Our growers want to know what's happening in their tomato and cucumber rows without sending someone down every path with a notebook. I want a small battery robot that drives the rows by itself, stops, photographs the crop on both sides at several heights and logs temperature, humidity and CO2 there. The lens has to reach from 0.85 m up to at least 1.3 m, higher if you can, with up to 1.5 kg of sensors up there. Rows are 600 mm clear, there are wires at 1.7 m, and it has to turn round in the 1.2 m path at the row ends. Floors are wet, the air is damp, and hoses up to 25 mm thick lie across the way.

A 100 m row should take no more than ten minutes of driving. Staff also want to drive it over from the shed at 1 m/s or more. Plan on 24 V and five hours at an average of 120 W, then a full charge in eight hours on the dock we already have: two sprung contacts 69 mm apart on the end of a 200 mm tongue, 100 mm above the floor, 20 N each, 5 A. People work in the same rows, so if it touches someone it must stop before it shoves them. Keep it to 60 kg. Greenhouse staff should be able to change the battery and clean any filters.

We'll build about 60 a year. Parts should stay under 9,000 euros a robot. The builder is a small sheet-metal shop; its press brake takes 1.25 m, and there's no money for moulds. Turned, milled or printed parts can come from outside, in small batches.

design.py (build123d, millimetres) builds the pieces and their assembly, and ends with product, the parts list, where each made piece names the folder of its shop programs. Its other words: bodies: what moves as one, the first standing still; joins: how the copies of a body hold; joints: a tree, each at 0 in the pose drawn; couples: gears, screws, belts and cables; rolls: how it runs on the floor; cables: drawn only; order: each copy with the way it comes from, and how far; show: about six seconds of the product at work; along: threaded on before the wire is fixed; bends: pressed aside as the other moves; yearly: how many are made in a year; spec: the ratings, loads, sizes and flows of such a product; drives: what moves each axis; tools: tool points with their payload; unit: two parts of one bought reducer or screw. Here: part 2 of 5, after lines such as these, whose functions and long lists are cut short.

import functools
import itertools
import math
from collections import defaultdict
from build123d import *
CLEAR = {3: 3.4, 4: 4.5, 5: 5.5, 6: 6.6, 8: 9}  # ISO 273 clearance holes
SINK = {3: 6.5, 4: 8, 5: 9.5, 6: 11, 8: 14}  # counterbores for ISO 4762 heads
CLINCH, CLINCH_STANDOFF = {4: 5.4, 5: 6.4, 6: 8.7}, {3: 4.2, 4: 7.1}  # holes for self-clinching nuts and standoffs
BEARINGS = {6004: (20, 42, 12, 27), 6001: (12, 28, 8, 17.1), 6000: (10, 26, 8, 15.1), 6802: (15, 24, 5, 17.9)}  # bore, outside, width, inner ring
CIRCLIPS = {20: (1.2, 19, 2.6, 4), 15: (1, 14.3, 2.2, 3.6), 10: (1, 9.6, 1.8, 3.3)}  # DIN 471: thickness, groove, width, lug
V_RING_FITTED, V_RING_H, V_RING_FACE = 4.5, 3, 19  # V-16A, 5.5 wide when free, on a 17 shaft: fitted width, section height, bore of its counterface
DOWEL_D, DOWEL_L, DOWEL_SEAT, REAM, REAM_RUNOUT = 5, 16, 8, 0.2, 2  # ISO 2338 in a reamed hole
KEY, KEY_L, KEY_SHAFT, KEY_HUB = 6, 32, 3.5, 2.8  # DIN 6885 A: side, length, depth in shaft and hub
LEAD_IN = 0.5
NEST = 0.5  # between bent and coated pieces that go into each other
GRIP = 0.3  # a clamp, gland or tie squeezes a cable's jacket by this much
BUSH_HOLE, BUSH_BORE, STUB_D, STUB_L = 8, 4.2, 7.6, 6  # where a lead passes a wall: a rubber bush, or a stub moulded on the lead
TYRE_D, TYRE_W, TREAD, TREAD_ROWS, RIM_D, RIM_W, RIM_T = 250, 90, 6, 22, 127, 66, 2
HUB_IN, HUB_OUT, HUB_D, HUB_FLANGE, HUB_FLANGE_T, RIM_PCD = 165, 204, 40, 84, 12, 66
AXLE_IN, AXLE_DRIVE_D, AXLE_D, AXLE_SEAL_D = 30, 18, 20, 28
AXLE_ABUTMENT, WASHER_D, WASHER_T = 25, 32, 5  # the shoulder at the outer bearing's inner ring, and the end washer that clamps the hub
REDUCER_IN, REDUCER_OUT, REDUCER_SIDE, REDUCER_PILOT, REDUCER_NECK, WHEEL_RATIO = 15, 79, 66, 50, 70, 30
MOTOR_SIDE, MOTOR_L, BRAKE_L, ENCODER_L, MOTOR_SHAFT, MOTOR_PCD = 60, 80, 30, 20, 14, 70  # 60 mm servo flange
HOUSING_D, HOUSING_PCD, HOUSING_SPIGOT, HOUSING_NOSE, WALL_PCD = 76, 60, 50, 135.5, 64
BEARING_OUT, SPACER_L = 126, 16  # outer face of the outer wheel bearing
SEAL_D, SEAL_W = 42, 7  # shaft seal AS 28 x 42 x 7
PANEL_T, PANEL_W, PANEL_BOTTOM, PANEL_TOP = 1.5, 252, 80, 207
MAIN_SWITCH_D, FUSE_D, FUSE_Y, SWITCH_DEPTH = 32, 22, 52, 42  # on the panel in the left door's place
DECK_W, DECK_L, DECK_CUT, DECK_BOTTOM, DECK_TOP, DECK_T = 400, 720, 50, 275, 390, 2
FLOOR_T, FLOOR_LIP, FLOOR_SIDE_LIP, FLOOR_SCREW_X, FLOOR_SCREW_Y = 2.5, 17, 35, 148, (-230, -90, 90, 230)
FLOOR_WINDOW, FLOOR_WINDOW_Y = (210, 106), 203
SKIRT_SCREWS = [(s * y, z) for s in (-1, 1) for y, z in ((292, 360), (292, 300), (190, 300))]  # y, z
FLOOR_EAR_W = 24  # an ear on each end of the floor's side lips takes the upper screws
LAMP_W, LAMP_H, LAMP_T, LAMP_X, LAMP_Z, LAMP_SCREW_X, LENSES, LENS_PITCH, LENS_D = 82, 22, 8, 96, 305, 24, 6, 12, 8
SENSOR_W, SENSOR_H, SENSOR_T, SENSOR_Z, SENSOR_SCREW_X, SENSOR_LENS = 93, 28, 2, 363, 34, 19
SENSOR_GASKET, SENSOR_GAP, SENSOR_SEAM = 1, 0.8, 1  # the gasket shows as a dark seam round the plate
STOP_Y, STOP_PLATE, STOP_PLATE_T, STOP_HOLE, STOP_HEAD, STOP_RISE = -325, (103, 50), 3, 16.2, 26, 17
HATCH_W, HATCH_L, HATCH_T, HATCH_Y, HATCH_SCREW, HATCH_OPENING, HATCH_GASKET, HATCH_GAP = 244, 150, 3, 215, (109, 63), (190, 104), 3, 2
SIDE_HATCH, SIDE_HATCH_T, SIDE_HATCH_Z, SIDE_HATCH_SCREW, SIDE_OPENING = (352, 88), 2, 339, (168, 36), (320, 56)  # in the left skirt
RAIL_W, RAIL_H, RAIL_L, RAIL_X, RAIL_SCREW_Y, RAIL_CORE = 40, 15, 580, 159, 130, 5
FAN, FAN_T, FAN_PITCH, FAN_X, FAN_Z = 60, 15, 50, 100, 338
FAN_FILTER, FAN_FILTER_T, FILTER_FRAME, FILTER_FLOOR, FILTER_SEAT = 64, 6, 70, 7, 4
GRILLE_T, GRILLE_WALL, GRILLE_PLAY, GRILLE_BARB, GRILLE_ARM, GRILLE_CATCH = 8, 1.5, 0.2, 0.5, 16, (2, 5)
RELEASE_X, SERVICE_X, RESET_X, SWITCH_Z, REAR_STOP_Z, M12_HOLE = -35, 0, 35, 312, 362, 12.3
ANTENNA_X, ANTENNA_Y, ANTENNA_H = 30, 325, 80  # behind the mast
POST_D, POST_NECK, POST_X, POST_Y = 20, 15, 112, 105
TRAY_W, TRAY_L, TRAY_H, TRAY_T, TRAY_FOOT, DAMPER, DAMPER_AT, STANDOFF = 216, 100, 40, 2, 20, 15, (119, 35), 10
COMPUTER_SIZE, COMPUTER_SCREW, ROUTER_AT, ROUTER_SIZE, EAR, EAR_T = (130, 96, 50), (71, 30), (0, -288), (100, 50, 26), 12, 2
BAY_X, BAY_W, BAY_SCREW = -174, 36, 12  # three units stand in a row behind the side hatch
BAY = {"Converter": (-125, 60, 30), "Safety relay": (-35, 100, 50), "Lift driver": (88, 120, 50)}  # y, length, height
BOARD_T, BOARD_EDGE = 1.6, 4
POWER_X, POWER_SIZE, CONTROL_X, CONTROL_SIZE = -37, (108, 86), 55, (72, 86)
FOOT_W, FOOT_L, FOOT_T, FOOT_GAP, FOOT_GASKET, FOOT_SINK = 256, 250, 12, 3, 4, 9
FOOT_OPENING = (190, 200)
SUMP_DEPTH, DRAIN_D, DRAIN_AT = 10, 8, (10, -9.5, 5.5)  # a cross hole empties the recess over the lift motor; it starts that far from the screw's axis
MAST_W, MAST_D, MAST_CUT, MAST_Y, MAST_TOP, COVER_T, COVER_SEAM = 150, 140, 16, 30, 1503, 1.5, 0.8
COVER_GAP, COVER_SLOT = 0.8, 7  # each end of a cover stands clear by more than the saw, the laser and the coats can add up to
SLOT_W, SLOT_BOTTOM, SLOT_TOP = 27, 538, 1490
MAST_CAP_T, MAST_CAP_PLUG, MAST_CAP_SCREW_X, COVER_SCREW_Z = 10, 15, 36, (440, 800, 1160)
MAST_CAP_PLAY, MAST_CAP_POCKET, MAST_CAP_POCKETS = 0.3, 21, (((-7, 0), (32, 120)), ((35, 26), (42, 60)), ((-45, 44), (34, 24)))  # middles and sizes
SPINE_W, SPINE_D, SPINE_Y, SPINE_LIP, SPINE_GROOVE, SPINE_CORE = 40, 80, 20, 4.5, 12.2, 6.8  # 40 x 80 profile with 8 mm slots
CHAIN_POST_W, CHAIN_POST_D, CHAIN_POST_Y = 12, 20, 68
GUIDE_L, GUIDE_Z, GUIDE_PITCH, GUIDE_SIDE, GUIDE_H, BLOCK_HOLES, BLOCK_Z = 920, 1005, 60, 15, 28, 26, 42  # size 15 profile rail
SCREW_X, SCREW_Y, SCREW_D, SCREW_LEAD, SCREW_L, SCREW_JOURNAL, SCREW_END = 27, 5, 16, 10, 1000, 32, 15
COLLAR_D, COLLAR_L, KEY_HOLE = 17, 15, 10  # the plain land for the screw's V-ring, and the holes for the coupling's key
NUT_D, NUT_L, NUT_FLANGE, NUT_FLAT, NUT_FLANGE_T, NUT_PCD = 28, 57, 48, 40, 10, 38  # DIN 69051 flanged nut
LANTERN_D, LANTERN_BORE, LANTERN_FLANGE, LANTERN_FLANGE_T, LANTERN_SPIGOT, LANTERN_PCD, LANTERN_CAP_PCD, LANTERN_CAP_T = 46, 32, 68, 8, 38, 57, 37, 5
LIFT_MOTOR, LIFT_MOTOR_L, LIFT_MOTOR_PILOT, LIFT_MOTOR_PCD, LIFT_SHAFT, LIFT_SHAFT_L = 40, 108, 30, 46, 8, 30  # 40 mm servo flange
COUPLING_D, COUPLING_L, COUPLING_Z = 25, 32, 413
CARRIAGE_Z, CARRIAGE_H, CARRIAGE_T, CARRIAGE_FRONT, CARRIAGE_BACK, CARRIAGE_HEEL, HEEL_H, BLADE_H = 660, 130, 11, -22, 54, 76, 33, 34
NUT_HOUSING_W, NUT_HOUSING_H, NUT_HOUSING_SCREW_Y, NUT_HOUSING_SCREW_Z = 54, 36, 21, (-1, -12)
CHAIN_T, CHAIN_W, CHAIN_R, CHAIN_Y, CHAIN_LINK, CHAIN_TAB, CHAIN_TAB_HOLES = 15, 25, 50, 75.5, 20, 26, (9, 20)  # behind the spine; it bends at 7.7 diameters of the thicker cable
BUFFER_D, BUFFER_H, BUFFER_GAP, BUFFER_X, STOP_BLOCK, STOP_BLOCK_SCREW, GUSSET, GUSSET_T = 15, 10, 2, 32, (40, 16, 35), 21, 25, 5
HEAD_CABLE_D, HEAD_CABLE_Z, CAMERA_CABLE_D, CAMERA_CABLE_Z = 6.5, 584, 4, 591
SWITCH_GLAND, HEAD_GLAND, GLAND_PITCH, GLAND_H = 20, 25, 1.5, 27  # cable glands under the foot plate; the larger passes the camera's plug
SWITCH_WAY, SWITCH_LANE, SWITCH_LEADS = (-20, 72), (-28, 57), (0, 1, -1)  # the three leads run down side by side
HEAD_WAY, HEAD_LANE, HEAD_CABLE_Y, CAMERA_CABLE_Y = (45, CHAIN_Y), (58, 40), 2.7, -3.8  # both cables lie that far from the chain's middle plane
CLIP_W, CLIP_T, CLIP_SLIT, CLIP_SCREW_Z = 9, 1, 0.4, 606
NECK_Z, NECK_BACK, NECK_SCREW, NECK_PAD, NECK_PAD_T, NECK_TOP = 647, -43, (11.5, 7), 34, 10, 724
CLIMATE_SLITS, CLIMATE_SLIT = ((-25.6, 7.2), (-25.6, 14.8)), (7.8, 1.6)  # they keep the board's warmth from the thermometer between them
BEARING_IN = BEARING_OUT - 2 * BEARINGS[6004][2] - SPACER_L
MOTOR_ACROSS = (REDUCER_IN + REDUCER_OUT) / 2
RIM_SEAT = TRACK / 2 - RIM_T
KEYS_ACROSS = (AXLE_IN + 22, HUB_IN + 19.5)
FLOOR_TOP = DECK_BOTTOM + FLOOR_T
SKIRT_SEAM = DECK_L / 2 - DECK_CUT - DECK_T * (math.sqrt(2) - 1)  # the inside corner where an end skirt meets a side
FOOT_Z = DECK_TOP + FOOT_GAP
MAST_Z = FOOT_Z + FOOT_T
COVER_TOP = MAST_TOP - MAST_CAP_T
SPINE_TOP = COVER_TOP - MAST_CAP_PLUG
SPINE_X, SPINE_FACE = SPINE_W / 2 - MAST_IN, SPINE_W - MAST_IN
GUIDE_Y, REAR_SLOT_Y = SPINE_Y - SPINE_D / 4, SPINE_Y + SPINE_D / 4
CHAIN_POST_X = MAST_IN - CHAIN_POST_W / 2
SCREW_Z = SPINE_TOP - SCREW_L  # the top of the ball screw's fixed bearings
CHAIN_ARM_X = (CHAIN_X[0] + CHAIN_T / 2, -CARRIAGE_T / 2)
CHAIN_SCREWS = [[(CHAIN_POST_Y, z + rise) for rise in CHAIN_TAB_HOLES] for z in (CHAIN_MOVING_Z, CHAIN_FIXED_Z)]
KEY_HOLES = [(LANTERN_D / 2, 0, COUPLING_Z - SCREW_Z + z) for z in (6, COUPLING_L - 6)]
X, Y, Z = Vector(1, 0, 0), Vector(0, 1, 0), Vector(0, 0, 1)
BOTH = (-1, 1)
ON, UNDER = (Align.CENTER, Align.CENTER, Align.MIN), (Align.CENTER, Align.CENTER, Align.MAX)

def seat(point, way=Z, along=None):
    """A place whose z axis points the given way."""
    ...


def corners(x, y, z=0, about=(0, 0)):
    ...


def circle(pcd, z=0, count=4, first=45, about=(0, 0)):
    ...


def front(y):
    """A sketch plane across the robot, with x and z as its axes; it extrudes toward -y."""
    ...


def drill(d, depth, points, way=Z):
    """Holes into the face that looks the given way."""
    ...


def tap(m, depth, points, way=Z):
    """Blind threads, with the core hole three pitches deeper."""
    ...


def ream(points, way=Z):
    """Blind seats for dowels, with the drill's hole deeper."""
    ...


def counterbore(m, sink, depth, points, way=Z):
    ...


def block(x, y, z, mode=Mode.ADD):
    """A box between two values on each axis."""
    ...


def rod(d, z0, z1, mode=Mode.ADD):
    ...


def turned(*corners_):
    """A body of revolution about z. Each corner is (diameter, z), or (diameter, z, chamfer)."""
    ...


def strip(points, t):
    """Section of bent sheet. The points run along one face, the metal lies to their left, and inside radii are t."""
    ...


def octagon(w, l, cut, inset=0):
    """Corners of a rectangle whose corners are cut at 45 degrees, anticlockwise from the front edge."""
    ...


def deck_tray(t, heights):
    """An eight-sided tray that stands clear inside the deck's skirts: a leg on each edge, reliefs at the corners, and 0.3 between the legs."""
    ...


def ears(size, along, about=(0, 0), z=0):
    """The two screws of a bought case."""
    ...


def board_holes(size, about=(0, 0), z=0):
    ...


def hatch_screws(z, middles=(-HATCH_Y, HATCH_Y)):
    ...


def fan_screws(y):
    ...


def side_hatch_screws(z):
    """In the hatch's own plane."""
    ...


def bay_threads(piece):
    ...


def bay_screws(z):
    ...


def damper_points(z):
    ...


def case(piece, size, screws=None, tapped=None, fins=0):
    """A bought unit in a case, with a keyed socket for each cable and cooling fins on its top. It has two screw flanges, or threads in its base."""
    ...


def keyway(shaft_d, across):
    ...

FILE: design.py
def make_axle():
    clip, groove = CIRCLIPS[AXLE_D][:2]
    drive, hub, end = AXLE_DRIVE_D - 0.02, AXLE_D - 0.02, HUB_OUT - 0.5
    with BuildPart() as axle:
        turned((0, AXLE_IN + 2.6), (3, AXLE_IN), (drive, AXLE_IN, 1), (drive, REDUCER_OUT + 2), (AXLE_D, REDUCER_OUT + 2, LEAD_IN),
               (AXLE_D, BEARING_IN - clip - 0.1), (groove, BEARING_IN - clip - 0.1), (groove, BEARING_IN), (AXLE_D, BEARING_IN),
               (AXLE_D, BEARING_OUT), (AXLE_SEAL_D, BEARING_OUT, (AXLE_SEAL_D - AXLE_ABUTMENT) / 2), (AXLE_SEAL_D, HUB_IN, LEAD_IN), (hub, HUB_IN), (hub, end, 1), (0, end))
        tap(8, 18, [(0, 0, end)])
        keyway(AXLE_DRIVE_D, KEYS_ACROSS[0])
        keyway(AXLE_D, KEYS_ACROSS[1])
    return axle.part


def sleeve(bore, outside, length):
    with BuildPart() as ring:
        turned((bore, 0), (outside, 0), (outside, length), (bore, length))
    return ring.part


def make_axle_spacer():
    return sleeve(AXLE_D + 0.2, 26, SPACER_L)


def make_housing_spacer():
    return sleeve(36, BEARINGS[6004][1] - 0.2, SPACER_L)


def make_axle_washer():
    """Stiff enough to carry the end screw's 16 kN into the hub, which then bears on the axle's shoulder with 75 MPa and lifts off it at 87 N m of tilt."""
    with BuildPart() as washer:
        turned((CLEAR[8], 0), (WASHER_D, 0, LEAD_IN), (WASHER_D, WASHER_T, LEAD_IN), (CLEAR[8], WASHER_T))
    return washer.part


def make_wheel_hub():
    with BuildPart() as hub:
        turned((AXLE_D, HUB_IN, LEAD_IN), (HUB_D, HUB_IN, 1), (HUB_D, RIM_SEAT - HUB_FLANGE_T), (HUB_FLANGE, RIM_SEAT - HUB_FLANGE_T, 1), (HUB_FLANGE, RIM_SEAT, 1),
               (HUB_D - 0.2, RIM_SEAT), (HUB_D - 0.2, HUB_OUT, 1), (AXLE_D, HUB_OUT, LEAD_IN))
        block((-KEY / 2, KEY / 2), (0, AXLE_D / 2 + KEY_HUB), (HUB_IN, HUB_OUT), Mode.SUBTRACT)
        drill(8, HUB_FLANGE_T, circle(RIM_PCD, RIM_SEAT))
    return hub.part


def make_rim():
    """Two pressed halves back to back, with the valve. Origin: the wheel's middle."""
    r, half = RIM_D / 2, RIM_W / 2
    with BuildPart() as rim:
        with BuildSketch(Plane.XZ):
            add(strip([(HUB_D / 2, 0), (50, 0), (56, 15), (r, 19), (r, half), (r + 9, half)], RIM_T))
            mirror(about=Plane.XZ)
        revolve(axis=Axis.Z)
        drill(CLEAR[8], 2 * RIM_T, circle(RIM_PCD, RIM_T))
        with Locations(seat((0, 52, 9), (0, -0.5, 1))):
            Cylinder(3.5, 26, align=ON)
    return rim.part


def tyre_section(crown):
    """The whole section, from bead to bead round the crown at that radius."""
    bead, side = RIM_D / 2, TYRE_W / 2 - (TYRE_D / 2 - crown) / 3
    with BuildSketch(Plane.XZ, mode=Mode.PRIVATE) as section:
        with BuildLine():
            Polyline((crown - 12, 0), (bead, 0), (bead, RIM_W / 2 - 4), (bead + 4, RIM_W / 2), (bead + 10, RIM_W / 2))
            ThreePointArc((bead + 10, RIM_W / 2), (bead + 20, side - 3), (bead + 35, side))
            ThreePointArc((bead + 35, side), (crown - 12, side - 5), (crown - 4.5, side - 15))
            ThreePointArc((crown - 4.5, side - 15), (crown - 1.1, 14), (crown, 0))
            Line((crown, 0), (crown - 12, 0))
        make_face()
        mirror(about=Plane.XZ)
    return section.sketch


def make_tyre():
    """A row of chevrons round the crown, and slanted blocks on both shoulders."""
    r, step = TYRE_D / 2, 360 / TREAD_ROWS
    envelope = Solid.revolve(tyre_section(r).face(), 120, Axis.Z).rotate(Axis.Z, -60)
    chevron = [(-3, 24), (11, 7), (11, -7), (-3, -24), (-16, -24), (-4, -6), (-4, 6), (-16, 24)]
    shoulders = [[(12, s * 28), (7, s * 50), (-13, s * 50), (-9, s * 28)] for s in BOTH]
    with BuildPart() as row:
        for outline, turn in ((chevron, 0), (shoulders[0], step / 3), (shoulders[1], step / 3)):
            with BuildSketch(Plane.YZ.offset(r + 1).rotated((0, 0, turn))):
                Polygon(*outline, align=None)
            extrude(amount=24, dir=-X.rotate(Axis.Z, turn))
        add(envelope, mode=Mode.INTERSECT)
        revolve(tyre_section(r - TREAD - 2), axis=Axis.Z, mode=Mode.SUBTRACT)
    with BuildPart() as tyre:
        revolve(tyre_section(r - TREAD), axis=Axis.Z)
        with BuildSketch(Plane.XZ) as air:
            Polygon((RIM_D / 2, -23), (r - 30, -38), (r - 12, -25), (r - 12, 25), (r - 30, 38), (RIM_D / 2, 23), align=None)
            fillet(air.vertices().filter_by(lambda v: v.X > RIM_D / 2 + 1), 12)
        revolve(axis=Axis.Z, mode=Mode.SUBTRACT)
        add([row.part.transformed(rotate=(0, 0, k * step)) for k in range(TREAD_ROWS)])
    return tyre.part


def motor_body(side, z0, z1):
    with BuildSketch(Plane.XY.offset(z0), mode=Mode.PRIVATE) as outline:
        Polygon(*octagon(side, side, side / 3.1), align=None)
    extrude(outline.sketch, amount=z1 - z0, dir=Z)


def make_reducer():
    half = REDUCER_SIDE / 2
    with BuildPart() as reducer:
        block((-half - 3, half + 3), (-half - 3, half + 3), (REDUCER_IN, REDUCER_OUT))
        chamfer(reducer.edges().filter_by(Axis.Z), 12)
        rod(REDUCER_PILOT - 0.03, REDUCER_OUT, REDUCER_OUT + 2.5)
        with Locations(seat((0, half, MOTOR_ACROSS), Y, X)):
            Cylinder(24, REDUCER_NECK - half, align=ON)
        with Locations(seat((0, REDUCER_NECK, MOTOR_ACROSS), Y, X)):
            Box(MOTOR_SIDE, MOTOR_SIDE, 12, align=UNDER)
        rod(30.2, REDUCER_IN + 2, REDUCER_OUT + 2.5, Mode.SUBTRACT)
        rod(56.2, MOTOR_ACROSS + 11.9, MOTOR_ACROSS + 20.1, Mode.SUBTRACT)
        drill(22.2, REDUCER_NECK, [(0, REDUCER_NECK, MOTOR_ACROSS)], Y)
        drill(35.2, 12.2, [(0, REDUCER_NECK - 14.9, MOTOR_ACROSS)], Y)
        drill(50, 3.5, [(0, REDUCER_NECK, MOTOR_ACROSS)], Y)
        drill(5, 12, [(x, REDUCER_NECK, MOTOR_ACROSS + z) for x, z, _ in circle(MOTOR_PCD)], Y)
        drill(5, 12, circle(HOUSING_PCD, REDUCER_OUT, first=0))
    return reducer.part


def make_reducer_output():
    with BuildPart() as output:
        turned((AXLE_DRIVE_D, REDUCER_IN + 2.2), (30, REDUCER_IN + 2.2), (30, REDUCER_OUT + 1), (AXLE_DRIVE_D, REDUCER_OUT + 1, LEAD_IN))
        turned((30, MOTOR_ACROSS + 12), (56, MOTOR_ACROSS + 12, 2), (56, MOTOR_ACROSS + 20), (30, MOTOR_ACROSS + 20))  # crown wheel
        block((-KEY / 2, KEY / 2), (0, AXLE_DRIVE_D / 2 + KEY_HUB), (REDUCER_IN, REDUCER_OUT + 1), Mode.SUBTRACT)
    return output.part


# The motor's parts and the reducer's input stand on the motor's flange, with z along the rotor.
def make_reducer_input():
    with BuildPart() as pinion:
        turned((0, 15.5 - REDUCER_NECK), (22, 15.5 - REDUCER_NECK, 4), (22, -27), (35, -27), (35, -15), (22, -15), (22, -5), (MOTOR_SHAFT, -5, LEAD_IN), (MOTOR_SHAFT, -31), (0, -31))
        block((-2.5, 2.5), (0, MOTOR_SHAFT / 2 + 2.3), (-31, -5), Mode.SUBTRACT)
    return pinion.part


def make_wheel_motor():
    with BuildPart() as motor:
        Box(MOTOR_SIDE, MOTOR_SIDE, 8, align=ON)
        motor_body(MOTOR_SIDE, 8, MOTOR_L)
        rod(49.97, -3, 0)
        block((-9, 9), (-MOTOR_SIDE / 2 - 10, 0), (26, 44))  # power and brake plug
        rod(MOTOR_SHAFT + 0.2, -3, MOTOR_L, Mode.SUBTRACT)
        rod(31, 14, MOTOR_L - 10, Mode.SUBTRACT)
        drill(CLEAR[5], 8, circle(MOTOR_PCD, 8))
    return motor.part


def make_wheel_rotor():
    with BuildPart() as rotor:
        rod(MOTOR_SHAFT, -30, MOTOR_L + BRAKE_L + 8)
        rod(30, 14.2, MOTOR_L - 10.2)
        block((-2.5, 2.5), (0, MOTOR_SHAFT / 2 + 2), (-28, -8))  # its key
    return rotor.part


def make_wheel_brake():
    with BuildPart() as brake:
        motor_body(MOTOR_SIDE, MOTOR_L, MOTOR_L + BRAKE_L)
        rod(MOTOR_SHAFT + 0.2, MOTOR_L, MOTOR_L + BRAKE_L, Mode.SUBTRACT)
    return brake.part


def make_wheel_encoder():
    low = MOTOR_L + BRAKE_L
    with BuildPart() as encoder:
        turned((MOTOR_SHAFT + 0.2, low), (54, low), (54, low + ENCODER_L, 3), (0, low + ENCODER_L), (0, low + 9), (MOTOR_SHAFT + 0.2, low + 9))
        block((-7, 7), (-MOTOR_SIDE / 2, -20), (low + 3, low + 17))  # plug
    return encoder.part


def make_lip_seal():
    d = AXLE_SEAL_D
    with BuildPart() as seal:
        turned((d + 3, 0), (SEAL_D, 0, LEAD_IN), (SEAL_D, SEAL_W, LEAD_IN), (SEAL_D - 4, SEAL_W), (SEAL_D - 4, 2), (d + 4, 2), (d + 5, 6.5), (d + 3, 6.6), (d, 5), (d + 3, 1.6), (d, 0.7), (d, 0.3))
    return seal.part


def make_key():
    with BuildPart() as key:
        with BuildSketch():
            SlotOverall(KEY_L, KEY)
        extrude(amount=KEY)
    return key.part


# ================================================================ deck
def make_deck_floor():
    """Origin: middle of the underside."""
    t = FLOOR_T
    with BuildPart() as floor:
        deck_tray(t, [FLOOR_LIP, FLOOR_LIP, FLOOR_SIDE_LIP, FLOOR_LIP] * 2)
        with BuildSketch():  # ways for the wheel motors, the cables and the air
            with GridLocations(0, 2 * FLOOR_WINDOW_Y, 1, 2):
                RectangleRounded(*FLOOR_WINDOW, 10)
            RectangleRounded(140, 220, 10)
        extrude(amount=t, mode=Mode.SUBTRACT)
        drill(CLINCH[6], t, [(s * FLOOR_SCREW_X, y, t) for s in BOTH for y in FLOOR_SCREW_Y])
        drill(CLEAR[8], t, corners(POST_X, POST_Y, t))
        drill(CLEAR[4], t, damper_points(t) + bay_screws(t))
        drill(CLINCH[4], t, ears(ROUTER_SIZE, X, ROUTER_AT, t))
        for side in BOTH:
            lip, (ear_y, ear_z) = side * (DECK_W / 2 - DECK_T - NEST), max(SKIRT_SCREWS)
            with BuildSketch(Plane.YZ.offset(lip)) as ear:
                with Locations(*[(end * ear_y, FLOOR_SIDE_LIP) for end in BOTH]):
                    Rectangle(FLOOR_EAR_W, ear_z + FLOOR_EAR_W / 2 - DECK_BOTTOM - FLOOR_SIDE_LIP, align=(Align.CENTER, Align.MIN))
                fillet(ear.vertices().group_by(Axis.Y)[-1], 8)
            extrude(amount=t, dir=-side * X)
            drill(CLINCH[4], t, [(lip, y, z - DECK_BOTTOM) for y, z in SKIRT_SCREWS], side * X)
    return floor.part


def make_deck_shell():
    """The top and both sides, from one blank; its ends lie on the end skirts. Origin: middle of the top."""
    t, half, low = DECK_T, DECK_W / 2, DECK_BOTTOM - DECK_TOP
    with BuildPart() as shell:
        extrude(front(SKIRT_SEAM) * strip([(half, low), (half, 0), (-half, 0), (-half, low)], t), amount=2 * SKIRT_SEAM, dir=-Y)
        with BuildSketch() as top:
            Polygon(*octagon(DECK_W, DECK_L, DECK_CUT), align=None)
            fillet(top.vertices(), 2 * t)
            Rectangle(DECK_W - 4 * t, DECK_L, mode=Mode.INTERSECT)
        extrude(amount=-t)
        with BuildSketch():
            with GridLocations(0, 2 * HATCH_Y, 1, 2):
                RectangleRounded(*HATCH_OPENING, 10)
            RectangleRounded(*FOOT_OPENING, 10)
        extrude(amount=-t, mode=Mode.SUBTRACT)
        drill(CLINCH_STANDOFF[4], t, hatch_screws(0))
        drill(CLINCH[6], t, corners(RAIL_X, RAIL_SCREW_Y))
        drill(POST_NECK + 1, t, corners(POST_X, POST_Y))
        drill(STOP_HOLE, t, [(0, STOP_Y, 0)])
        drill(M12_HOLE, t, [(s * ANTENNA_X, ANTENNA_Y, 0) for s in BOTH])
        for side in BOTH:
            drill(CLEAR[4], t, [(side * half, y, z - DECK_TOP) for y, z in SKIRT_SCREWS], side * X)
        with BuildSketch(Plane.YZ.offset(-half)):  # the way to the safety relay, the lift driver and the converter
            with Locations((0, SIDE_HATCH_Z - DECK_TOP)):
                RectangleRounded(*SIDE_OPENING, 10)
        extrude(amount=t, mode=Mode.SUBTRACT)
        drill(CLINCH_STANDOFF[4], t, [(-half, y, SIDE_HATCH_Z - DECK_TOP + z) for y, z, _ in side_hatch_screws(0)], -X)
    return shell.part


def end_skirt(end):
    """An end of the deck with its two slanted corners; it meets each side in an open V for the weld. Origin: on the floor, in the robot's middle."""
    inside = octagon(DECK_W, DECK_L, DECK_CUT, DECK_T)
    section = strip([(-end * x, -end * y) for x, y in (inside[2], inside[1], inside[0], inside[-1])], DECK_T)
    extrude(Plane.XY.offset(DECK_BOTTOM) * section, amount=DECK_TOP - DECK_T - DECK_BOTTOM, dir=Z)


def make_front_skirt():
    t, nose = DECK_T, -DECK_L / 2
    with BuildPart() as skirt:
        end_skirt(-1)
        for side in BOTH:
            drill(CLEAR[3], t, [(side * LAMP_X + k * LAMP_SCREW_X, nose, LAMP_Z) for k in BOTH], -Y)
            drill(BUSH_HOLE, t, [(side * LAMP_X, nose, LAMP_Z)], -Y)
            drill(CLEAR[4], t, [(side * SENSOR_SCREW_X, nose, SENSOR_Z)], -Y)
        drill(SENSOR_LENS + 1, t, [(0, nose, SENSOR_Z)], -Y)
    return skirt.part


def make_rear_skirt():
    t, tail = DECK_T, DECK_L / 2
    with BuildPart() as skirt:
        end_skirt(1)
        with BuildSketch(front(tail)):
            with Locations(*[(s * FAN_X, FAN_Z) for s in BOTH]):
                for k in range(-3, 4):
                    with Locations((0, 7.5 * k)):
                        SlotOverall(round(2 * math.sqrt(27**2 - (7.5 * k) ** 2)), 4.5)
        extrude(amount=t, mode=Mode.SUBTRACT)
        drill(CLEAR[4], t, fan_screws(tail), Y)
        drill(STOP_HOLE, t, [(0, tail, REAR_STOP_Z), *[(x, tail, SWITCH_Z) for x in (RELEASE_X, RESET_X)]], Y)
        drill(M12_HOLE, t, [(SERVICE_X, tail, SWITCH_Z)], Y)
    return skirt.part


def hatch(size, t, holes):
    with BuildPart() as lid:
        with BuildSketch():
            RectangleRounded(*size, 8)
        extrude(amount=t)
        drill(CLEAR[4], t, holes)
    return lid.part


def make_hatch():
    return hatch((HATCH_W, HATCH_L), HATCH_T, hatch_screws(HATCH_T, [0]))


def make_side_hatch():
    return hatch(SIDE_HATCH, SIDE_HATCH_T, side_hatch_screws(SIDE_HATCH_T))


def hatch_gasket(corner, holes):
    """The shell's standoffs pass through it and set its squeeze."""
    w, l = (2 * half for half in corner)
    with BuildPart() as gasket:
        with BuildSketch():
            RectangleRounded(w + 14, l + 14, 7)
            RectangleRounded(w - 14, l - 14, 3, mode=Mode.SUBTRACT)
        extrude(amount=HATCH_GASKET)
        drill(7.5, HATCH_GASKET, holes)
    return gasket.part


def make_hatch_gasket():
    return hatch_gasket(HATCH_SCREW, hatch_screws(HATCH_GASKET, [0]))


def make_side_gasket():
    return hatch_gasket(SIDE_HATCH_SCREW, side_hatch_screws(HATCH_GASKET))


def make_stop_plate():
    with BuildPart() as plate:
        with BuildSketch():
            RectangleRounded(*STOP_PLATE, 4)
            Circle(STOP_HOLE / 2, mode=Mode.SUBTRACT)
        extrude(amount=STOP_PLATE_T)
    return plate.part


def sensor_cover(margin, t):
    with BuildPart() as plate:
        with BuildSketch():
            RectangleRounded(SENSOR_W + 2 * margin, SENSOR_H + 2 * margin, 3 + margin)
            Circle(SENSOR_LENS / 2 + 0.25, mode=Mode.SUBTRACT)
        extrude(amount=t)
        drill(CLEAR[4], t, [(s * SENSOR_SCREW_X, 0, t) for s in BOTH])
    return plate.part

def make_sensor_plate():
    return sensor_cover(0, SENSOR_T)


def make_sensor_gasket():
    return sensor_cover(SENSOR_SEAM, SENSOR_GASKET)


def deck_rail_section():
    """A 15 x 40 profile with one 6 mm T-slot and two core holes."""
    with BuildSketch(mode=Mode.PRIVATE) as section:
        RectangleRounded(RAIL_W, RAIL_H, 1.5, align=(Align.CENTER, Align.MIN))
        with Locations((0, RAIL_H)):
            Rectangle(6.2, 6, mode=Mode.SUBTRACT)
        with Locations((0, RAIL_H - 7)):
            RectangleRounded(12, 9, 1, mode=Mode.SUBTRACT)
        with Locations(*[(s * 13, RAIL_H / 2) for s in BOTH]):
            Circle(RAIL_CORE / 2, mode=Mode.SUBTRACT)
    return section.sketch


def make_deck_rail():
    with BuildPart() as rail:
        extrude(front(RAIL_L / 2) * deck_rail_section(), amount=RAIL_L, dir=-Y)
        drill(CLEAR[6], RAIL_H, [(0, s * RAIL_SCREW_Y, 0) for s in BOTH], -Z)
    return rail.part


def make_mast_post():
    """Takes the mast's load down to the floor; the shell lies on its shoulder."""
    top, shoulder = FOOT_Z - FLOOR_TOP, DECK_TOP - DECK_T - FLOOR_TOP
    with BuildPart() as post:
        turned((0, 0), (POST_D, 0, LEAD_IN), (POST_D, shoulder), (POST_NECK, shoulder), (POST_NECK, top, LEAD_IN), (0, top))
        tap(8, 20, [(0, 0, top)])
        tap(8, 20, [(0, 0, 0)], -Z)
    return post.part


def make_electronics_tray():
    """A bridge over two wheel motors, right under a hatch; one carries the computer, the other the boards. Origin: under its feet."""
    t, leg = TRAY_T, TRAY_W / 2
    with BuildPart() as tray:
        section = strip([(leg + TRAY_FOOT, t), (leg, t), (leg, TRAY_H), (-leg, TRAY_H), (-leg, t), (-leg - TRAY_FOOT, t)], t)
        extrude(front(TRAY_L / 2) * section, amount=TRAY_L, dir=-Y)
        drill(CLEAR[4], t, corners(*DAMPER_AT, t))
        drill(CLINCH[4], t, corners(*COMPUTER_SCREW, TRAY_H))
        drill(CLINCH_STANDOFF[3], t, board_holes(POWER_SIZE, (POWER_X, 0), TRAY_H) + board_holes(CONTROL_SIZE, (CONTROL_X, 0), TRAY_H))
    return tray.part


def bare_board(size, holes, slits=()):
    with BuildPart() as board:
        with BuildSketch():
            RectangleRounded(*size, 2)
            with Locations(*holes):
                Circle(1.6, mode=Mode.SUBTRACT)
            for middle in slits:
                with Locations(middle):
                    SlotOverall(*CLIMATE_SLIT, mode=Mode.SUBTRACT)
        extrude(amount=BOARD_T)
    return board.part


def make_power_board():  # fused branches, lamp switch, charging diodes and the feed of the brake release
    return bare_board(POWER_SIZE, board_holes(POWER_SIZE))


def make_controller_board():  # microcontroller, CAN, RS-485 and inertial unit
    return bare_board(CONTROL_SIZE, board_holes(CONTROL_SIZE))


def make_computer():
    return case("Computer", COMPUTER_SIZE, corners(*COMPUTER_SCREW, EAR_T), fins=16)


def bay_case(piece):
    return case(piece, (BAY_W, *BAY[piece][1:]), tapped=bay_threads(piece))


def make_converter():
    return bay_case("Converter")


def make_router():
    return case("Router", ROUTER_SIZE)


def make_lift_driver():
    return bay_case("Lift driver")


def make_safety_relay():
    return bay_case("Safety relay")


def make_damper():
    with BuildPart() as damper:
        rod(DAMPER, 0, DAMPER)
        rod(4, -10, DAMPER + 10)
    return damper.part


def make_lamp():
    with BuildPart() as lamp:
        with BuildSketch():
            SlotOverall(LAMP_W, LAMP_H)
        extrude(amount=LAMP_T)
        fillet(lamp.edges().group_by(Axis.Z)[-1], 2.5)
        drill(LENS_D, 2, [((k - (LENSES - 1) / 2) * LENS_PITCH, 0, LAMP_T) for k in range(LENSES)])
        drill(3, LAMP_T - 1, [(s * LAMP_SCREW_X, 0, 0) for s in BOTH], -Z)  # threads in the back
        rod(STUB_D, -STUB_L, 0)
    return lamp.part


def make_lamp_lens():
    with BuildPart() as lens:
        rod(LENS_D, 0, 3)
        fillet(lens.edges().group_by(Axis.Z)[-1], 1.5)
    return lens.part


def make_driving_camera():
    """Origin: where it lies against the skirt; z looks ahead."""
    with BuildPart() as camera:
        Box(80, 26, 18, align=UNDER)
        fillet(camera.edges().filter_by(Axis.Z), 4)
        turned((0, 0), (SENSOR_LENS, 0), (SENSOR_LENS, 5, LEAD_IN), (14, 5), (11, 3), (0, 3))
        drill(4, 8, [(s * SENSOR_SCREW_X, 0, 0) for s in BOTH])
    return camera.part


def panel_switch(d, collar, behind, panel, cap=None):
    """Collar, threaded barrel and contacts of a unit that a nut holds in one hole. cap: diameter and height of what stands on the collar."""
    with BuildPart() as body:
        turned((0, -behind), (d - 1, -behind), (d - 1, -panel - 7), (d, -panel - 7), (d, 0), (collar, 0), (collar, 3, 1), (0, 3))
        if cap:
            turned((0, 3), (cap[0], 3), (cap[0], cap[1], 2), (0, cap[1]))
    return body.part


def make_stop_switch():
    return panel_switch(16, 22, 32, STOP_PLATE_T + DECK_T)


def make_stop_button():
    with BuildPart() as button:
        turned((0, 3), (14, 3), (14, 6), (STOP_HEAD, 6, 1), (STOP_HEAD, STOP_RISE, 2), (0, STOP_RISE))
        with PolarLocations(STOP_HEAD / 2 + 0.8, 12):  # grip for the twist that releases it
            Cylinder(1.6, 2 * STOP_RISE, mode=Mode.SUBTRACT)
    return button.part


def make_main_switch():
    return panel_switch(MAIN_SWITCH_D, 44, SWITCH_DEPTH, PANEL_T)


def make_fuse_holder():
    return panel_switch(FUSE_D, 28, SWITCH_DEPTH, PANEL_T, cap=(22, 17))


def make_service_socket():  # with its cap on
    return panel_switch(12, 16, 18, DECK_T, cap=(14, 13))


def make_antenna():
    return panel_switch(12, 22, 14, DECK_T, cap=(14, ANTENNA_H))


def make_main_knob():
    with BuildPart() as knob:
        rod(28, 3, 8)
        block((-4, 4), (-14, 14), (8, 19))
    return knob.part


def make_push_switch():
    return panel_switch(16, 19, 28, DECK_T)


def make_push_button():
    with BuildPart() as button:
        turned((0, 3), (12, 3), (12, 4.5, LEAD_IN), (0, 4.5))
    return button.part


def fan_frame(side, t, pitch, hole, hub):
    """Air leaves toward -z, past three struts."""
    with BuildPart() as frame:
        with BuildSketch():
            RectangleRounded(side, side, 3.5)
            Circle(side / 2 - 1.4, mode=Mode.SUBTRACT)
        extrude(amount=t)
        rod(hub, 0, 2)
        with PolarLocations((side + hub) / 4 - 0.6, 3, 90):
            Box((side - hub) / 2, 3, 2, align=ON)
        drill(hole, t, corners(pitch / 2, pitch / 2, t))
    return frame.part


def fan_rotor(side, t, hub):
    with BuildPart() as rotor:
        rod(hub, 2, t - 0.5)
        for k in range(7):
            with Locations(Rot(0, 0, k * 360 / 7) * Pos((side + hub) / 4 - 2.4, 0, t / 2 + 1) * Rot(40, 0, 0)):
                Box((side - hub) / 2 - 1, t - 2.5, 0.9)
    return rotor.part


# The frame, mat and grille of an air filter stand on the rear skirt, and on the head's hood; z looks out, and y up
def filter_frame(screwed):
    top = FILTER_FLOOR + FAN_FILTER_T
    with BuildPart(mode=Mode.PRIVATE) as frame:
        with BuildSketch():
            RectangleRounded(FILTER_FRAME, FILTER_FRAME, 4)
            Circle(FAN / 2 - 2, mode=Mode.SUBTRACT)
        extrude(amount=top)
        with BuildSketch(Plane.XY.offset(FILTER_FLOOR)):
            RectangleRounded(FAN_FILTER, FAN_FILTER, 2)
        extrude(amount=FAN_FILTER_T, mode=Mode.SUBTRACT)
        if screwed:
            counterbore(4, FILTER_FLOOR - FILTER_SEAT, FILTER_FLOOR, corners(FAN_PITCH / 2, FAN_PITCH / 2, FILTER_FLOOR))
        for side in BOTH:  # grooves for the grille's catches
            block((side * FILTER_FRAME / 2, side * (FILTER_FRAME / 2 - 0.8)), (-GRILLE_ARM / 2 - 1, GRILLE_ARM / 2 + 1), GRILLE_CATCH, Mode.SUBTRACT)
    return frame.part


def make_filter_frame():
    return filter_frame(screwed=True)


def make_filter_mat():
    with BuildPart() as mat:
        with BuildSketch(Plane.XY.offset(FILTER_FLOOR)):
            RectangleRounded(FAN_FILTER, FAN_FILTER, 2)
        extrude(amount=FAN_FILTER_T)
    return mat.part


def make_fan_grille():
    """Louvres that slope down and outward. It snaps over the frame, and is pulled off by hand to change the mat."""
    (low, catch), top, inside = GRILLE_CATCH, FILTER_FLOOR + FAN_FILTER_T, FILTER_FRAME / 2 + GRILLE_PLAY
    with BuildPart() as grille:
        with BuildSketch(Plane.XY.offset(low)):
            RectangleRounded(2 * (inside + GRILLE_WALL), 2 * (inside + GRILLE_WALL), 4 + GRILLE_WALL)
        extrude(amount=top + GRILLE_T - low)
        with BuildSketch():
            RectangleRounded(2 * inside, 2 * inside, 4)
            with GridLocations(0, GRILLE_ARM + 1, 1, 2):  # slits that free the two catches
                Rectangle(2 * FILTER_FRAME, 1)
        extrude(amount=top, mode=Mode.SUBTRACT)
        with BuildSketch(front(0)):
            Polygon((inside, low), (inside, catch + GRILLE_PLAY), (FILTER_FRAME / 2 - GRILLE_BARB, catch - GRILLE_PLAY - GRILLE_BARB), align=None)
            mirror(about=Plane.YZ)
        extrude(amount=GRILLE_ARM / 2, both=True)
        with BuildSketch(Plane.YZ):
            with Locations((0, top)):
                with GridLocations(8, 0, 6, 1):
                    Polygon((1, 0), (7, 0), (-1, GRILLE_T), (-7, GRILLE_T), align=None)
        extrude(amount=FAN / 2 - 2, both=True, mode=Mode.SUBTRACT)
    return grille.part


def make_deck_fan():
    return fan_frame(FAN, FAN_T, FAN_PITCH, 4.3, 29)


def make_deck_fan_rotor():
    return fan_rotor(FAN, FAN_T, 29)


# ================================================================ mast and lift
def spine_cores(z):
    return [(SPINE_X, y, z) for y in (GUIDE_Y, REAR_SLOT_Y)]


def spine_dowels(z):
    """The spine is pushed against three dowels at each end: two on the face that carries the guide, one on its front."""
    return [*[(SPINE_FACE + DOWEL_D / 2, SPINE_Y + s * (SPINE_D / 2 - 6.5), z) for s in BOTH], (SPINE_X + 9, SPINE_Y - (SPINE_D + DOWEL_D) / 2, z)]


def make_foot_plate():
    """Origin: middle of the underside."""
    t, axis = FOOT_T, (SCREW_X, SCREW_Y)
    with BuildPart() as foot:
        with BuildSketch():
            RectangleRounded(FOOT_W, FOOT_L, 6)
        extrude(amount=t)
        counterbore(8, FOOT_SINK, t, corners(POST_X, POST_Y, t))
        drill(CLEAR[8], t, spine_cores(t))
        drill(CLEAR[5], t, [(CHAIN_POST_X, CHAIN_POST_Y, t)])
        drill(LIFT_MOTOR_PILOT, t, [(*axis, t)])
        drill(LANTERN_SPIGOT, SUMP_DEPTH, [(*axis, t)])
        drill(DRAIN_D, FOOT_W / 2 - SCREW_X - DRAIN_AT[0], [(FOOT_W / 2, SCREW_Y + DRAIN_AT[1], DRAIN_AT[2])], X)
        drill(4, t, circle(LIFT_MOTOR_PCD, t, count=2, about=axis))
        drill(CLEAR[5], t, circle(LANTERN_PCD, t, first=0, about=axis))
        drill(6, t, [(SPINE_FACE + 17, y, t) for y in (GUIDE_Y, REAR_SLOT_Y)])
        ream(spine_dowels(t))
        drill(SWITCH_GLAND, t, [(*SWITCH_WAY, t)])
        drill(HEAD_GLAND, t, [(*HEAD_WAY, t)])
    return foot.part


def gland(m, bores):
    """Its split seal has a hole for each cable. Origin: on the foot plate's underside; z points down."""
    with BuildPart() as body:
        turned((0, -8), (m, -8, 0.7), (m, 0), (m + 5, 0), (m + 5, 1), (m + 4, 1), (m + 4, GLAND_H, 4), (0, GLAND_H))
        for z, high in ((1, 5.5), (7.5, 10)):
            with BuildSketch(Plane.XY.offset(z)):
                RegularPolygon((m + 5) / 2, 6, major_radius=False)
            extrude(amount=high)
        rod(m - 6, -8, 6.5, Mode.SUBTRACT)
        for x, y, d in bores:
            drill(d, GLAND_H, [(x, -y, GLAND_H)])
    return body.part


def make_switch_gland():
    return gland(SWITCH_GLAND, [(4 * k, 0, 3.1) for k in SWITCH_LEADS])


def make_head_gland():
    return gland(HEAD_GLAND, [(0, -HEAD_CABLE_Y, HEAD_CABLE_D + 0.1), (0, -CAMERA_CABLE_Y, CAMERA_CABLE_D + 0.1)])


def make_foot_gasket():
    """A narrow band round the posts, which the thin shell can squeeze."""
    with BuildPart() as gasket:
        with BuildSketch():
            RectangleRounded(FOOT_W - 2, FOOT_L - 2, 6)
            RectangleRounded(FOOT_W - 14, FOOT_L - 14, 2, mode=Mode.SUBTRACT)
        extrude(amount=FOOT_GASKET)
    return gasket.part


def spine_section():
    w, d, lip, groove = SPINE_W / 2, SPINE_D / 2, SPINE_LIP, SPINE_GROOVE
    slot = [(4.1, 1), (4.1, -lip), (10, -lip), (10, -lip - 3), (5.3, -groove)]
    with BuildSketch(mode=Mode.PRIVATE) as section:
        RectangleRounded(SPINE_W, SPINE_D, 4)
        places = [Location((s * w, k * d / 2), -90 * s) for s in BOTH for k in BOTH] + [Location((0, s * d), 90 - 90 * s) for s in BOTH]
        with Locations(*places):
            Polygon(*slot, *[(-x, y) for x, y in reversed(slot)], align=None, mode=Mode.SUBTRACT)
        Polygon((-17, -7), (-12, -7), (-6, -12.5), (6, -12.5), (12, -7), (17, -7), (17, 7), (12, 7), (6, 12.5), (-6, 12.5), (-12, 7), (-17, 7), align=None, mode=Mode.SUBTRACT)
        with GridLocations(SPINE_W - 10, SPINE_D - 10, 2, 2):
            RectangleRounded(5.5, 5.5, 1.5, mode=Mode.SUBTRACT)
        with GridLocations(0, d, 1, 2):
            Circle(SPINE_CORE / 2, mode=Mode.SUBTRACT)
    return section.sketch


def make_spine():
    length = SPINE_TOP - MAST_Z
    with BuildPart() as spine:
        extrude(spine_section(), amount=length, dir=Z)
        for z, way in ((0, -Z), (length, Z)):
            drill(8, 22, [(0, s * SPINE_D / 4, z) for s in BOTH], way)
    return spine.part


def make_chain_post():
    """Holds the cable chain's fixed end and the right cover."""
    length, half = SPINE_TOP - MAST_Z, CHAIN_POST_W / 2
    with BuildPart() as post:
        Box(CHAIN_POST_W, CHAIN_POST_D, length, align=ON)
        tap(5, 14, [(0, 0, 0)], -Z)
        tap(5, 14, [(0, 0, length)])
        drill(4, CHAIN_POST_W, [(half, 0, z - MAST_Z) for z in (*COVER_SCREW_Z, *(z for _, z in CHAIN_SCREWS[1]))], X)
    return post.part


def make_chain_arm():
    """Reaches from the carriage to the chain's moving end. Origin: level with its lower screws."""
    pitch = CHAIN_TAB_HOLES[1] - CHAIN_TAB_HOLES[0]
    with BuildPart() as arm:
        block(CHAIN_ARM_X, (-CHAIN_POST_W / 2, CHAIN_POST_W / 2), ((pitch - CHAIN_POST_D) / 2, (pitch + CHAIN_POST_D) / 2))
        for x, way in zip(CHAIN_ARM_X, (-X, X)):
            tap(4, 11, [(x, 0, 0), (x, 0, pitch)], way)
    return arm.part


def make_mast_cap():
    """A lid with a plug that fills the covers; it holds the ball screw's floating bearing. Origin: under the plug, on the mast's axis."""
    plug, top = MAST_CAP_PLUG, MAST_CAP_PLUG + MAST_CAP_T
    with BuildPart() as cap:
        with BuildSketch(Plane.XY.offset(plug)) as lid:
            Polygon(*octagon(MAST_W, MAST_D, MAST_CUT), align=None)
            fillet(lid.vertices(), 2 * COVER_T)
        extrude(amount=MAST_CAP_T)
        chamfer(cap.edges().group_by(Axis.Z)[-1], 2)
        with BuildSketch() as core:
            Polygon(*octagon(MAST_W, MAST_D, MAST_CUT + 0.5, COVER_T + MAST_CAP_PLAY), align=None)
            fillet(core.vertices(), 2 * COVER_T)
        extrude(amount=plug)
        with BuildSketch():  # pockets that lighten it
            for middle, size in MAST_CAP_POCKETS:
                with Locations(middle):
                    RectangleRounded(*size, 8)
        extrude(amount=MAST_CAP_POCKET, mode=Mode.SUBTRACT)
        ream([(x, y - MAST_Y, z) for x, y, z in spine_dowels(0)], -Z)
        drill(BEARINGS[6000][1], 13, [(SCREW_X, SCREW_Y - MAST_Y, 0)], -Z)
        counterbore(8, 8.5, top, [(x, y - MAST_Y, z) for x, y, z in spine_cores(top)])
        counterbore(5, 5.5, top, [(CHAIN_POST_X, CHAIN_POST_Y - MAST_Y, top)])
        for end in BOTH:
            tap(3, 8, [(s * MAST_CAP_SCREW_X, end * (MAST_D / 2 - COVER_T - MAST_CAP_PLAY), plug / 2) for s in BOTH], end * Y)
    return cap.part


def mast_cover(side):
    """Half the mast's skin, with half the slot in its front edge. Origin: on the foot plate, on the mast's axis."""
    x, y, high = MAST_W / 2, MAST_D / 2, COVER_TOP - MAST_Z
    line = [(COVER_SEAM / 2, -y), (x - MAST_CUT, -y), (x, MAST_CUT - y), (x, y - MAST_CUT), (x - MAST_CUT, y), (COVER_SEAM / 2, y)]
    with BuildPart() as cover:
        extrude(Plane.XY.offset(COVER_GAP) * strip([(side * a, b) for a, b in line[::side]], COVER_T), amount=high - 2 * COVER_GAP, dir=Z)
        with BuildSketch(front(-y)):
            with Locations((0, (SLOT_BOTTOM + SLOT_TOP) / 2 - MAST_Z)):
                SlotOverall(SLOT_TOP - SLOT_BOTTOM, SLOT_W, rotation=90)
        extrude(amount=-COVER_T, mode=Mode.SUBTRACT)
        for end in BOTH:
            drill(CLEAR[3], COVER_T, [(side * MAST_CAP_SCREW_X, end * y, high - MAST_CAP_PLUG / 2)], end * Y)
        screw_y = CHAIN_POST_Y if side > 0 else REAR_SLOT_Y
        with BuildSketch(Plane.YZ.offset(side * x)):  # it hangs from the cap, so its other screws have slots
            with Locations(*[(screw_y - MAST_Y, z - MAST_Z) for z in COVER_SCREW_Z]):
                SlotOverall(COVER_SLOT, CLEAR[4], rotation=90)
        extrude(amount=-side * COVER_T, mode=Mode.SUBTRACT)
    return cover.part


def make_left_cover():
    return mast_cover(-1)


def make_right_cover():
    return mast_cover(1)


def brush(side):
    """A strip brush behind one edge of the slot; the blade and the head's cables part its bristles. Origin: on the floor, under the cover's inner face."""
    with BuildPart() as strip_brush:
        block((side * (SLOT_W / 2 + 1), side * (SLOT_W / 2 + 11)), (0, 4), (SLOT_BOTTOM - 6, SPINE_TOP - 1))
        block((side * 0.3, side * (SLOT_W / 2 + 1)), (1.3, 2.7), (SLOT_BOTTOM - 6, SPINE_TOP - 1))
        block((0, side * (CARRIAGE_T / 2 + 0.3)), (0, 4), (NECK_Z - BLADE_H / 2 - 1, NECK_Z + BLADE_H / 2 + 1), Mode.SUBTRACT)
    return strip_brush.part


def make_left_brush():
    return brush(-1)


def make_right_brush():
    return brush(1)


def guide_section(play):
    w, waist, h = GUIDE_SIDE / 2 + play, 5.5 + play, GUIDE_SIDE
    half = [(w, -play), (w, 6.8), (waist, 8.7), (waist, 10.2), (w, 12), (w, h - 0.8 + play), (w - 0.8, h + play)]
    with BuildSketch(Plane.YZ, mode=Mode.PRIVATE) as section:
        Polygon(*half, *[(-y, z) for y, z in reversed(half)], align=None)
    return section.sketch


GUIDE_SCREWS = [(k - 7.5) * GUIDE_PITCH for k in range(16)]


def make_guide_rail():
    with BuildPart() as rail:
        extrude(guide_section(0), amount=GUIDE_L / 2, both=True)
        drill(CLEAR[4], GUIDE_SIDE, [(x, 0, GUIDE_SIDE) for x in GUIDE_SCREWS])
        drill(7.5, 5.3, [(x, 0, GUIDE_SIDE) for x in GUIDE_SCREWS])
    return rail.part


def make_guide_block():
    with BuildPart() as runner:
        block((-19.7, 19.7), (-17, 17), (4.3, GUIDE_H))
        block((-30.7, 30.7), (-16.5, 16.5), (4.3, GUIDE_H - 1.2))
        extrude(guide_section(0.1), amount=31, both=True, mode=Mode.SUBTRACT)
        drill(4, 5, corners(BLOCK_HOLES / 2, BLOCK_HOLES / 2, GUIDE_H))
    return runner.part


def slot_nut(m):
    """Its sprung ball presses on the slot's floor, so it stays where it is put. Origin: on the shoulders that bear under the slot's lips; the slot runs along x."""
    half = [(3.9, 1.2), (3.9, 0), (6.75, 0), (6.75, -4), (4.35, -6.4)]
    with BuildPart() as nut:
        with BuildSketch(Plane.YZ.offset(-8)):
            Polygon(*half, *[(-y, z) for y, z in reversed(half)], align=None)
        extrude(amount=22, dir=X)
        with Locations((11.5, 0, SPINE_LIP - SPINE_GROOVE + 1.75)):
            Sphere(1.75)
        drill(m, 7.6, [(0, 0, 1.2)])
    return nut.part


def make_gusset():
    with BuildPart() as gusset:
        with BuildSketch(front(0)):
            Polygon((0, 0), (GUSSET, 0), (GUSSET, GUSSET_T), (GUSSET_T, GUSSET), (0, GUSSET), align=None)
        extrude(amount=10, both=True)
        block((GUSSET_T, GUSSET), (-7.5, 7.5), (GUSSET_T, GUSSET), Mode.SUBTRACT)
        drill(CLEAR[6], GUSSET_T, [(17, 0, GUSSET_T)])
        drill(CLEAR[6], GUSSET_T, [(GUSSET_T, 0, 17)], X)
    return gusset.part


def make_stop_block():
    """Carries a buffer against the lift's peak force. Origin: on the spine's face, level with the buffer's seat."""
    length, width, high = STOP_BLOCK
    with BuildPart() as stop:
        block((0, length), (-width / 2, width / 2), (-high, 0))
        tap(4, 12, [(BUFFER_X, 0, 0)])
        drill(CLEAR[6], length, [(length, 0, -STOP_BLOCK_SCREW)], X)
    return stop.part


def make_buffer():
    with BuildPart() as buffer:
        turned((0, -10), (4, -10), (4, 0), (BUFFER_D, 0), (BUFFER_D - 3, BUFFER_H, 1), (0, BUFFER_H))
    return buffer.part


def make_lift_switch():
    """An inductive switch that senses the guide blocks. Origin: under its screw; it looks toward -y."""
    with BuildPart() as switch:
        block((-9, 9), (19 - REAR_SLOT_Y, 7), (0, 11))
        drill(CLEAR[4], 11, [(0, 0, 11)])
        drill(SINK[4], 5, [(0, 0, 11)])
    return switch.part


# The screw's parts stand on the top of its fixed bearings, with z along it
def make_ball_screw():
    low, (clip, groove) = -SCREW_JOURNAL - SCREW_END, CIRCLIPS[10][:2]
    seat_top = SCREW_L + BEARINGS[6000][2]
    with BuildPart() as screw:
        turned((0, low), (10, low, LEAD_IN), (10, -SCREW_JOURNAL), (12, -SCREW_JOURNAL, LEAD_IN), (12, COLLAR_L), (SCREW_D, COLLAR_L, LEAD_IN), (SCREW_D, SCREW_L, 0.8), (10, SCREW_L),
               (10, seat_top), (groove, seat_top), (groove, seat_top + clip + 0.1), (10, seat_top + clip + 0.1), (10, seat_top + 3, LEAD_IN), (0, seat_top + 3))
    return screw.part


def make_seal_collar():
    """Clamped between the screw's shoulder and its bearings, it gives the V-ring a plain land below the ball track."""
    return sleeve(BEARINGS[6001][0] + 0.1, COLLAR_D, COLLAR_L)


def make_ball_nut():
    """Origin: the seat of its flange; the body hangs below."""
    with BuildPart() as nut:
        rod(NUT_FLANGE, 0, NUT_FLANGE_T)
        Box(NUT_FLAT, NUT_FLANGE, 3 * NUT_FLANGE_T, mode=Mode.INTERSECT)
        rod(NUT_D - 0.02, NUT_FLANGE_T - NUT_L, 0)
        with Locations(seat((NUT_FLAT / 2, 0, NUT_FLANGE_T / 2), X)):  # grease nipple
            Cylinder(3.5, 4, align=ON)
            Cylinder(2.5, 12, align=ON)
        rod(SCREW_D + 0.4, -NUT_L, NUT_L, Mode.SUBTRACT)
        drill(CLEAR[5], NUT_FLANGE_T, circle(NUT_PCD, NUT_FLANGE_T) + circle(NUT_PCD, NUT_FLANGE_T, count=2, first=90))
    return nut.part


def make_screw_housing():
    """Holds the fixed bearings over the coupling."""
    foot, bore, floor = MAST_Z - SCREW_Z, BEARINGS[6001][1], -2 * BEARINGS[6001][2]
    with BuildPart() as housing:
        turned((LANTERN_BORE, foot - 2.5), (LANTERN_SPIGOT - 0.03, foot - 2.5, LEAD_IN), (LANTERN_SPIGOT - 0.03, foot), (LANTERN_FLANGE, foot, LEAD_IN), (LANTERN_FLANGE, foot + LANTERN_FLANGE_T, LEAD_IN),
               (LANTERN_D, foot + LANTERN_FLANGE_T), (LANTERN_D, 0, LEAD_IN), (bore, 0, LEAD_IN), (bore, floor), (bore - 4, floor), (bore - 4, floor - 3), (LANTERN_BORE, floor - 3))
        drill(5, LANTERN_FLANGE_T, circle(LANTERN_PCD, foot + LANTERN_FLANGE_T, first=0))
        tap(4, 9, circle(LANTERN_CAP_PCD))
        drill(KEY_HOLE, LANTERN_D / 2, KEY_HOLES, X)
    return housing.part


def make_blanking_plug():
    with BuildPart() as plug:
        turned((0, -6), (KEY_HOLE + 0.2, -6, 1), (KEY_HOLE + 0.2, 0), (KEY_HOLE + 1.5, 0), (KEY_HOLE + 1.5, 3, LEAD_IN), (0, 3))
    return plug.part


def make_screw_housing_cap():
    with BuildPart() as cap:
        turned((V_RING_FACE, 0), (LANTERN_D, 0, LEAD_IN), (LANTERN_D, LANTERN_CAP_T, LEAD_IN), (V_RING_FACE, LANTERN_CAP_T))
        drill(CLEAR[4], LANTERN_CAP_T, circle(LANTERN_CAP_PCD, LANTERN_CAP_T))
    return cap.part


def make_slotted_nut():
    with BuildPart() as nut:
        turned((12, -8), (21, -8, LEAD_IN), (21, -1), (17, -1), (17, 0), (12, 0))
        with PolarLocations(10.5, 4):
            Box(3, 3, 16, mode=Mode.SUBTRACT)
    return nut.part


def make_coupling():
    with BuildPart() as coupling:
        turned((LIFT_SHAFT, 0), (COUPLING_D, 0, LEAD_IN), (COUPLING_D, 12), (COUPLING_D - 2, 12), (COUPLING_D - 2, COUPLING_L - 12), (COUPLING_D, COUPLING_L - 12),
               (COUPLING_D, COUPLING_L, LEAD_IN), (10, COUPLING_L), (10, 15), (LIFT_SHAFT, 15))
    return coupling.part


# The lift motor's parts hang from its flange
def make_lift_motor():
    with BuildPart() as motor:
        Box(LIFT_MOTOR, LIFT_MOTOR, 6, align=UNDER)
        motor_body(LIFT_MOTOR, -62, -6)
        rod(LIFT_MOTOR_PILOT - 0.02, 0, 2.5)
        block((0, -LIFT_MOTOR / 2 - 9), (-8, 8), (-48, -32))  # power and brake plug
        rod(LIFT_SHAFT + 0.2, -62, 2.5, Mode.SUBTRACT)
        rod(19, -54, -12, Mode.SUBTRACT)
        drill(CLEAR[4], 6, circle(LIFT_MOTOR_PCD, count=2))
    return motor.part


def make_lift_rotor():
    with BuildPart() as rotor:
        rod(LIFT_SHAFT, -96, LIFT_SHAFT_L)
        rod(18, -53.8, -12.2)
    return rotor.part


def make_lift_brake():
    with BuildPart() as brake:
        motor_body(LIFT_MOTOR, -90, -62)
        rod(LIFT_SHAFT + 0.2, -90, -62, Mode.SUBTRACT)
    return brake.part


def make_lift_encoder():
    with BuildPart() as encoder:
        turned((0, -LIFT_MOTOR_L), (37, -LIFT_MOTOR_L, 2), (37, -90), (LIFT_SHAFT + 0.2, -90), (LIFT_SHAFT + 0.2, -97), (0, -97))
        block((-12, -LIFT_MOTOR / 2 - 3), (-6, 6), (-101, -91))  # plug
    return encoder.part


def make_carriage():
    """One plate in the mast's middle plane: it lies on the guide blocks, reaches through the slot, and holds the chain."""
    half, top, blade = CARRIAGE_T / 2, CARRIAGE_H / 2, NECK_Z - CARRIAGE_Z
    with BuildPart() as carriage:
        with BuildSketch(Plane.YZ) as outline:
            Polygon((CARRIAGE_FRONT, -top), (CARRIAGE_HEEL, -top), (CARRIAGE_HEEL, HEEL_H - top), (CARRIAGE_BACK, HEEL_H - top), (CARRIAGE_BACK, top), (CARRIAGE_FRONT, top),
                    (CARRIAGE_FRONT, blade + BLADE_H / 2), (NECK_BACK, blade + BLADE_H / 2), (NECK_BACK, blade - BLADE_H / 2), (CARRIAGE_FRONT, blade - BLADE_H / 2), align=None)
            fillet(outline.vertices().filter_by(lambda v: v.X > NECK_BACK), 7)
        extrude(amount=half, both=True)
        counterbore(4, 3, CARRIAGE_T, [(half, y, z) for s in BOTH for y, z, _ in corners(BLOCK_HOLES / 2, BLOCK_HOLES / 2, 0, (GUIDE_Y, s * BLOCK_Z))], X)
        drill(5, CARRIAGE_T, [(half, SCREW_Y + s * NUT_HOUSING_SCREW_Y, z) for s in BOTH for z in NUT_HOUSING_SCREW_Z], X)
        drill(4, CARRIAGE_T, [(half, GUIDE_Y, CLIP_SCREW_Z - CARRIAGE_Z)], X)
        drill(CLEAR[4], CARRIAGE_T, [(half, y, z - CARRIAGE_Z) for y, z in CHAIN_SCREWS[0]], X)
        tap(5, 13, [(0, NECK_BACK, blade + s * 9) for s in BOTH], -Y)
    return carriage.part

def make_cable_clip():
    """A P-clip under the carriage. Its screw draws the two leaves together and squeezes both head cables, so that the brushes can't drag them. Origin: on the floor."""
    face, low, high = CARRIAGE_T / 2, HEAD_CABLE_Z - HEAD_CABLE_D / 2 - CLIP_T, CAMERA_CABLE_Z + CAMERA_CABLE_D / 2 + CLIP_T
    with BuildPart() as clip:
        with BuildSketch(front(0)):
            with Locations((CLIP_T / 2, (low + high) / 2)):
                RectangleRounded(2 * face + 3 * CLIP_T, high - low, 3)
            with Locations((face, HEAD_CABLE_Z)):
                Rectangle(2 * CLIP_T, CLIP_SCREW_Z + 5 - HEAD_CABLE_Z, align=Align.MIN)
        extrude(amount=CLIP_W / 2, both=True)
        drill(HEAD_CABLE_D - GRIP, CLIP_W, [(0, CLIP_W / 2, HEAD_CABLE_Z)], Y)
        drill(CAMERA_CABLE_D - GRIP, CLIP_W, [(0, CLIP_W / 2, CAMERA_CABLE_Z)], Y)
        slit = [(0, HEAD_CABLE_Z), (0, CAMERA_CABLE_Z), (face + CLIP_T, CAMERA_CABLE_Z), (face + CLIP_T, CLIP_SCREW_Z - 5)]
        for (x0, z0), (x1, z1) in itertools.pairwise(slit):
            block((x0 - CLIP_SLIT / 2, x1 + CLIP_SLIT / 2), (-CLIP_W, CLIP_W), (z0 - CLIP_SLIT / 2, z1 + CLIP_SLIT / 2), Mode.SUBTRACT)
        drill(CLEAR[4], 2 * CLIP_T, [(face + 2 * CLIP_T, 0, CLIP_SCREW_Z)], X)
    return clip.part


def make_nut_housing():
    """Origin: on the screw's axis, halfway up."""
    back, face, top = CARRIAGE_T / 2 - SCREW_X, NUT_FLAT / 2, NUT_HOUSING_H / 2
    with BuildPart() as housing:
        block((back, face), (-NUT_HOUSING_W / 2, NUT_HOUSING_W / 2), (-top, top))
        fillet(housing.edges().filter_by(Axis.Z), 1)
        rod(NUT_D, -top, top, Mode.SUBTRACT)
        tap(5, 11, circle(NUT_PCD, top))
        drill(CLEAR[5], face - back, [(face, s * NUT_HOUSING_SCREW_Y, z) for s in BOTH for z in NUT_HOUSING_SCREW_Z], X)
    return housing.part
